# 150 mm notched test wafer

**What it is**
- A reusable dummy disc that goes through wafer-handling tools in place of a silicon wafer.

**Who needs it, and why**
- Equipment engineers teach and prove robot moves with it, and operators practise with it.
- It also covers a chuck while the chamber is cleaned.
- Silicon dummies shatter in a crash and fill the tool with splinters. Ours must not.

**Must fit**
- SEMI M1 diameter: 150 ±0.2 mm.
- Aligners with a 3 mm pin, seated on both flanks of a SEMI M1 notch: 1.00 to 1.25 mm deep, 89° to 95°.
- Plastic cassettes: slot bottoms at least 1.5 mm wide and 151 mm apart. Edges must not shave the slots.
- Round pockets of 150.3 to 151.5 mm.
- Chucks 144 mm across, some electrostatic, fully covered.

**Targets**
- Thickness 0.6 to 0.9 mm, so slot mappers count one wafer.
- Mass 45 g or less.
- Sag on the two cassette ledges 0.1 mm or less.
- Each face flat within 0.25 mm, lying free, and Ra 2 µm or finer, so vacuum blades seal.
- No slip at 1 g sideways on a blade that pulls 60 kPa over 100 mm².

**Environment**
- 15 to 150 °C, from room air to 1e-7 mbar.
- Oxygen plasma, isopropanol and deionised water.
- ISO 3 cleanroom.

**Business**
- 2,000 a year.
- Middle price: dearer than a scrap wafer, cheap enough to replace after a crash.
- Made by a precision workshop. Simple plates, stops and fixtures are affordable; dedicated press tooling is not.

**Design reasoning**

## What the tools ask of a plain disc

The host tools do all the moving, so the product is an outline and two faces. The rim must be found by sensors and pass through cassettes. The notch must stop a pin without play. The back must seal on a vacuum blade, and the whole disc must cover a chuck.

The loads are small in normal use: the disc's own weight on two ledges, and 1 g sideways on a blade. The severe case is a crash, where the disc may be ruined but must stay in one piece.

## A material that bends and stays light

Silicon and glass are out because they shatter. Three tougher materials are worth sizing.

- **Polycarbonate** is light, but even at the 0.9 mm limit a strip spanning 150 mm sags about 0.5 mm (5qL⁴/384EI, E = 2.3 GPa). It also softens near 145 °C and, as an insulator, holds charge.
- **Steel** at the 0.6 mm lower limit weighs 176.7 cm² × 0.06 cm × 7.9 g/cm³ = 84 g, nearly twice the allowance.
- **Aluminium** conducts, bends before it breaks and can meet both the mass and the sag.

I choose 5052-H32, an aluminium-magnesium sheet alloy. The quarter-hard temper resists handling bends better than soft sheet and still leaves ductility for a crash.

## Thickness between dents and weight

Sheet of 1.0 mm is over the thickness limit and weighs 47 g. Sheet of 0.6 mm would come close to silicon's mass, but any minus tolerance takes it below the lower limit. Its bending strength is also only (0.6/0.8)² = 56% of that of 0.8 mm sheet.

I take 0.8 mm, ordered +0/−0.05 mm. The disc has a volume of 14.1 cm³ and, at 2.67 g/cm³, a mass of 37.7 g. The strip formula gives a sag of about 0.05 mm, on the thinnest sheet too.

Holes could bring the mass down to silicon's. They would also leak under a vacuum blade and let plasma through to the chuck, so the disc stays solid.

## A notch that seats the pin

The notch is 1.1 mm deep at 92°, with a root radius of 1.0 mm. Its mouth is 3.5 mm wide at the rim. At 90° the general tolerance of ±1° would end right on the 89° limit. At 92° the angle stays between 91° and 93°.

The root must be tighter than the pin's 1.5 mm radius. A root of 1.5 mm would take the pin on its curve instead of on the flanks. With 1.0 mm, the pin touches each flank 1.04 mm from the notch axis, and its tip stays 0.20 mm off the root. If both flanks sit 0.05 mm deep and the root sits 0.05 mm high, at least 0.07 mm remains.

The notch also decides the rim tolerance. SEMI M1 would allow ±0.2 mm on the diameter, or ±0.1 mm on the radius. Add 0.05 mm for the size and position of the root, and the depth could fall to 0.95 mm, which is too shallow. I hold the diameter to ±0.03 mm. The errors are then 0.015 + 0.025 + 0.025 mm, and the depth stays between 1.035 and 1.165 mm.

## Edges for plastic slots

Both faces have a 0.2 mm × 45° chamfer round the rim and through the notch. It leads the disc into a slot without a sharp edge scraping the plastic. With both chamfers at size, the upright land between them is 0.4 mm, or 0.35 mm on the thinnest sheet, so the edge does not become a knife and the pin has a face to bear on.

The chamfers do not reach the two upright corners where the flanks meet the rim. Left sharp, at about 135° in plan, these could scrape a slot too, so they are rounded to 0.5 mm. Each flank stays straight out to 1.38 mm from the notch axis, past the pin's contact at 1.04 mm.

## Growth in a hot pocket

Aluminium grows 23.8 µm per metre and kelvin. The largest disc, 150.03 mm at 20 °C, reaches 150.24 mm at 80 °C and 150.49 mm at 150 °C. With 0.05 mm of play, a 150.3 mm pocket is good to 80 °C, and 150 °C needs a pocket of 150.6 mm.

A smaller disc within SEMI M1 does not solve this. The smallest nominal that keeps ±0.03 mm inside SEMI M1 is 149.83 mm, and its largest disc still grows to 150.32 mm. I keep 150.0 mm and state the two pocket limits in the specification. That leaves the tight pockets unserved at 150 °C. A disc of 149.75 ±0.03 mm would fit them all, since its largest grows to 149.78 × 1.0031 = 150.24 mm, but it could be 0.08 mm under the SEMI M1 limit.

## Bare faces

Paint or plating could flake, and a porous anodised layer can hold water that comes off in vacuum. An insulating layer would also work against draining charge after an electrostatic chuck. The metal therefore stays bare under its natural oxide. Both faces keep the sheet's brushed grain at Ra 1.6 µm or finer, and the grain runs square to the notch axis.

## Making 2,000 without a die

A blanking die is outside the tooling limit, and a punched edge would still need its chamfers and an accurate diameter. A laser-cut edge alone is melted and not accurate enough. The laser therefore cuts only a blank, 0.3 mm oversize on each side, and milling removes the melted edge.

Milling cannot make the disc flat. A vacuum plate pulls a bowed disc flat, and the disc springs back on release. Blanks are stacked between ground plates under load and baked. About 220 °C for 4 h is the starting point, to be proved on the first lot. That is above the hottest use, but it can soften the sheet a little, so the proof strength is checked as well.

The rim, notch and front chamfer are milled in one set-up on a vacuum plate, which needs an unbroken back. A cutter of 1.5 mm diameter can sweep round the 1.0 mm root radius. The disc is then turned over about the notch axis for the back chamfer. The symmetric notch and the close rim tolerance let simple stops centre it again.

## Order of work

Nothing is joined, and only the sheet is bought. The order is: check the sheet, cut the blank, flatten, mill the front side, chamfer the back, inspect lying free at 20 °C, clean chemically, and pack in a wafer box.

## Check against the brief

- **Crash without splinters:** to be tested. The sheet is ductile, but a deliberate crash must confirm it.
- **Diameter:** met, 149.97 to 150.03 mm at 20 °C.
- **Notch:** met for depth, 1.035 to 1.165 mm, for angle, 91° to 93°, and for the pin, which sits on both flanks and clears the root by at least 0.07 mm.
- **Cassette:** met for fit. At least 0.5 mm is free in the slot width, with 0.2 mm of bow counted, and 0.97 mm across the rim at 20 °C.
- **Edges:** to be tested. The rim and notch are chamfered and the corners of the notch mouth rounded, but the milled edges must still be checked for burrs.
- **Pockets:** missed for those under 150.6 mm at 150 °C. The 150.3 mm pocket is good to 80 °C.
- **Chuck cover:** met. The back overlaps a centred 144 mm chuck by 1.7 mm at the notch and more elsewhere. Shifted by the 0.77 mm that a 151.5 mm pocket allows, it still overlaps by about 0.9 mm.
- **Electrostatic chucks:** not shown. Holding and letting go of the bare disc must be tested at the chuck's working voltage before release.
- **Thickness:** met, 0.75 to 0.80 mm.
- **Mass:** met, 37.7 g.
- **Sag:** met by calculation, about 0.05 mm.
- **Flatness:** to be tested. The drawing asks for 0.2 mm, which depends on the bake.
- **Roughness:** met by the sheet order, Ra 1.6 µm or finer.
- **Slip at 1 g:** to be tested. The blade pulls 60 kPa × 100 mm² = 6 N. An assumed friction factor of 0.3 gives 1.8 N against the 0.37 N needed.
- **Heat, vacuum, plasma, isopropanol, deionised water and ISO 3 cleanliness:** to be tested on cleaned discs.
- **Tooling at 2,000 a year:** met, with plates, stops and fixtures but no press tool.
- **Price:** not shown. The workshop's price at 2,000 a year must be set against that of a scrap wafer before release.

The trade-offs are these:

- The disc is thicker and heavier than 150 mm silicon, so heights taught from its front face are about 0.1 mm out.
- It does not suit tools that look for a flat.
- A hard push by hand in the middle can bend it, and a bent disc must be scrapped.
- It stores only 34 J/K (37.7 g × 0.9 J/gK), so 100 W of absorbed plasma heat warms it about 3 K a second unless the chuck cools it. From 20 °C it would then pass 150 °C in about 44 s. This stays open: the buyer must state the plasma heat, run time and chuck cooling, so that the peak temperature can be worked out.
- Chlorine plasma, hydrofluoric acid and alkalis attack it.

A further question to the buyer: which matters more, the SEMI M1 diameter or a free fit in every pocket at 150 °C? The model that follows still shows the 150.0 mm disc, without the smaller diameter. Its release waits for your answer.

design.py (build123d, millimetres) builds the pieces and their assembly, and ends with product, the parts list, where each made piece names the folder of its shop programs. Its other words: bodies: what moves as one, the first standing still; order: each copy with the way it comes from, and how far; yearly: how many are made in a year; spec: the ratings, loads, sizes and flows of such a product; tolerances: datums, sizes and fits that matter, by piece.

FILE: design.py
"""Aluminium test wafer, 150 mm, notched: stands in for silicon in cassettes, robots and aligners."""
from math import ceil, radians, sin, tan

from build123d import *


DIAMETER = 150.0  # SEMI M1 wafer, for 150 mm cassettes, pockets and chucks
THICKNESS = 0.8  # stock sheet, ordered +0/-0.05
EDGE_BREAK = 0.2  # 45 degrees on rim and notch, leaves a blunt land on the thinnest sheet
NOTCH_DEPTH = 1.1
NOTCH_ANGLE = 92.0  # amid SEMI M1's 89 to 95; the 3 mm aligner pin bears on both flanks
NOTCH_ROOT_R = 1.0  # stays clear of the pin
NOTCH_MOUTH_R = 0.5  # leaves no upright corner to scrape a plastic slot
MATERIAL = "aluminium 5052-H32"

# With rim and root at their limits the notch is 1.035 to 1.165 deep; SEMI M1 allows 1.00 to 1.25
RIM_TOLERANCE = 0.03
ROOT_TOLERANCE = 0.05  # plus or minus, on the diameter of the root's arc
ROOT_POSITION = 0.05  # diameter of the zone for that arc's centre
FLANK_TOLERANCE = 0.05  # plus or minus
FLATNESS = 0.2  # the zone that holds each face of the disc lying free
ROUGHNESS = 1.6  # Ra of both faces

GAUGING_C = 20  # all sizes hold at this temperature
WORKING_C = [15, 150]
TIGHT_POCKET_C = 80  # hottest use in the smallest standard pocket
HOT_PLAY = 0.05  # least play of the grown disc in its pocket
EXPANSION = 23.8e-6  # per kelvin

RADIUS = DIAMETER / 2
NOTCH_HALF_ANGLE = radians(NOTCH_ANGLE / 2)
NOTCH_CENTRE_Y = RADIUS - NOTCH_DEPTH + NOTCH_ROOT_R
NOTCH_APEX_Y = NOTCH_CENTRE_Y - NOTCH_ROOT_R / sin(NOTCH_HALF_ANGLE)


def make_wafer():
    """Back face on z = 0, notch toward +y, grain along x."""
    vee_height = 2 * NOTCH_DEPTH
    vee_half_width = vee_height * tan(NOTCH_HALF_ANGLE)
    with BuildPart() as wafer:
        with BuildSketch() as outline:
            Circle(RADIUS)
            with Locations((0, NOTCH_APEX_Y)):
                Polygon((0, 0), (vee_half_width, vee_height), (-vee_half_width, vee_height),
                        align=None, mode=Mode.SUBTRACT)
            fillet(outline.vertices().sort_by_distance((0, NOTCH_APEX_Y))[0], NOTCH_ROOT_R)
        extrude(amount=THICKNESS)
        uprights = wafer.edges().filter_by(Axis.Z).sort_by_distance((0, NOTCH_APEX_Y))
        fillet(uprights[2:4], NOTCH_MOUTH_R)  # the two nearer ones bound the root
        levels = wafer.edges().group_by(Axis.Z)
        chamfer(levels[0] + levels[-1], EDGE_BREAK)
    return wafer.part


def least_pocket(celsius):
    """Smallest pocket, in tenths, in which the largest disc still lies free at that temperature."""
    grown = (DIAMETER + RIM_TOLERANCE) * (1 + EXPANSION * (celsius - GAUGING_C))
    return ceil(10 * (grown + HOT_PLAY)) / 10


if __name__ == "__main__":
    assembly = Compound(children=[
        Location((0, 0, 0)) * make_wafer(),  # Wafer-1
    ])

BACK_POINT = [0, 0, 0]
FRONT_POINT = [0, 0, THICKNESS]
RIM_POINT = [0, -RADIUS, THICKNESS / 2]
ROOT_POINT = [0, RADIUS - NOTCH_DEPTH, THICKNESS / 2]
FLANK_POINTS = [[side * NOTCH_DEPTH * tan(NOTCH_HALF_ANGLE), NOTCH_APEX_Y + NOTCH_DEPTH, THICKNESS / 2]
                for side in (-1, 1)]

product = {
    "name": "Aluminium test wafer, 150 mm, notched",
    "yearly": 2000,
    # The metal is bare; both faces keep the grain and the Ra 1.6 of the sheet as bought
    "pieces": {"Wafer": {"folder": "wafer", "material": MATERIAL, "finish": "brushed aluminium"}},
    "bodies": {"wafer": ["Wafer-1"]},
    "order": [{"put": ["Wafer-1"]}],
    "tolerances": {"Wafer": {
        "general": "ISO 2768-mH",
        "datums": [BACK_POINT, RIM_POINT],
        "features": [{"at": RIM_POINT, "size": [-RIM_TOLERANCE, RIM_TOLERANCE]},
                     {"at": ROOT_POINT, "size": [-ROOT_TOLERANCE, ROOT_TOLERANCE], "position": ROOT_POSITION},
                     *[{"at": point, "place": FLANK_TOLERANCE} for point in FLANK_POINTS],
                     *[{"at": point, "place": FLATNESS / 2, "ra": ROUGHNESS} for point in (BACK_POINT, FRONT_POINT)]],
    }},
    "spec": {
        "size": [DIAMETER, DIAMETER, THICKNESS],
        "grams": 37.7,
        "flatness_mm": FLATNESS,
        "wafer": DIAMETER,
        # SEMI M1 diameter, but 0.8 thick and notched where silicon is 0.675 with a flat
        "mates": [["Wafer-1", f"wafer {DIAMETER:.0f}"]],
        "suits": "round pockets and notch aligners; not flat finders or pockets keyed to a flat",
        "pockets": [{"to_c": celsius, "least_mm": least_pocket(celsius)} for celsius in (TIGHT_POCKET_C, WORKING_C[1])],
        "vacuum": ["Wafer-1"],
        "mbar": 1e-7,
        "meets": ["O2 plasma"],
        "range_c": WORKING_C,
        "celsius": WORKING_C,
    },
}
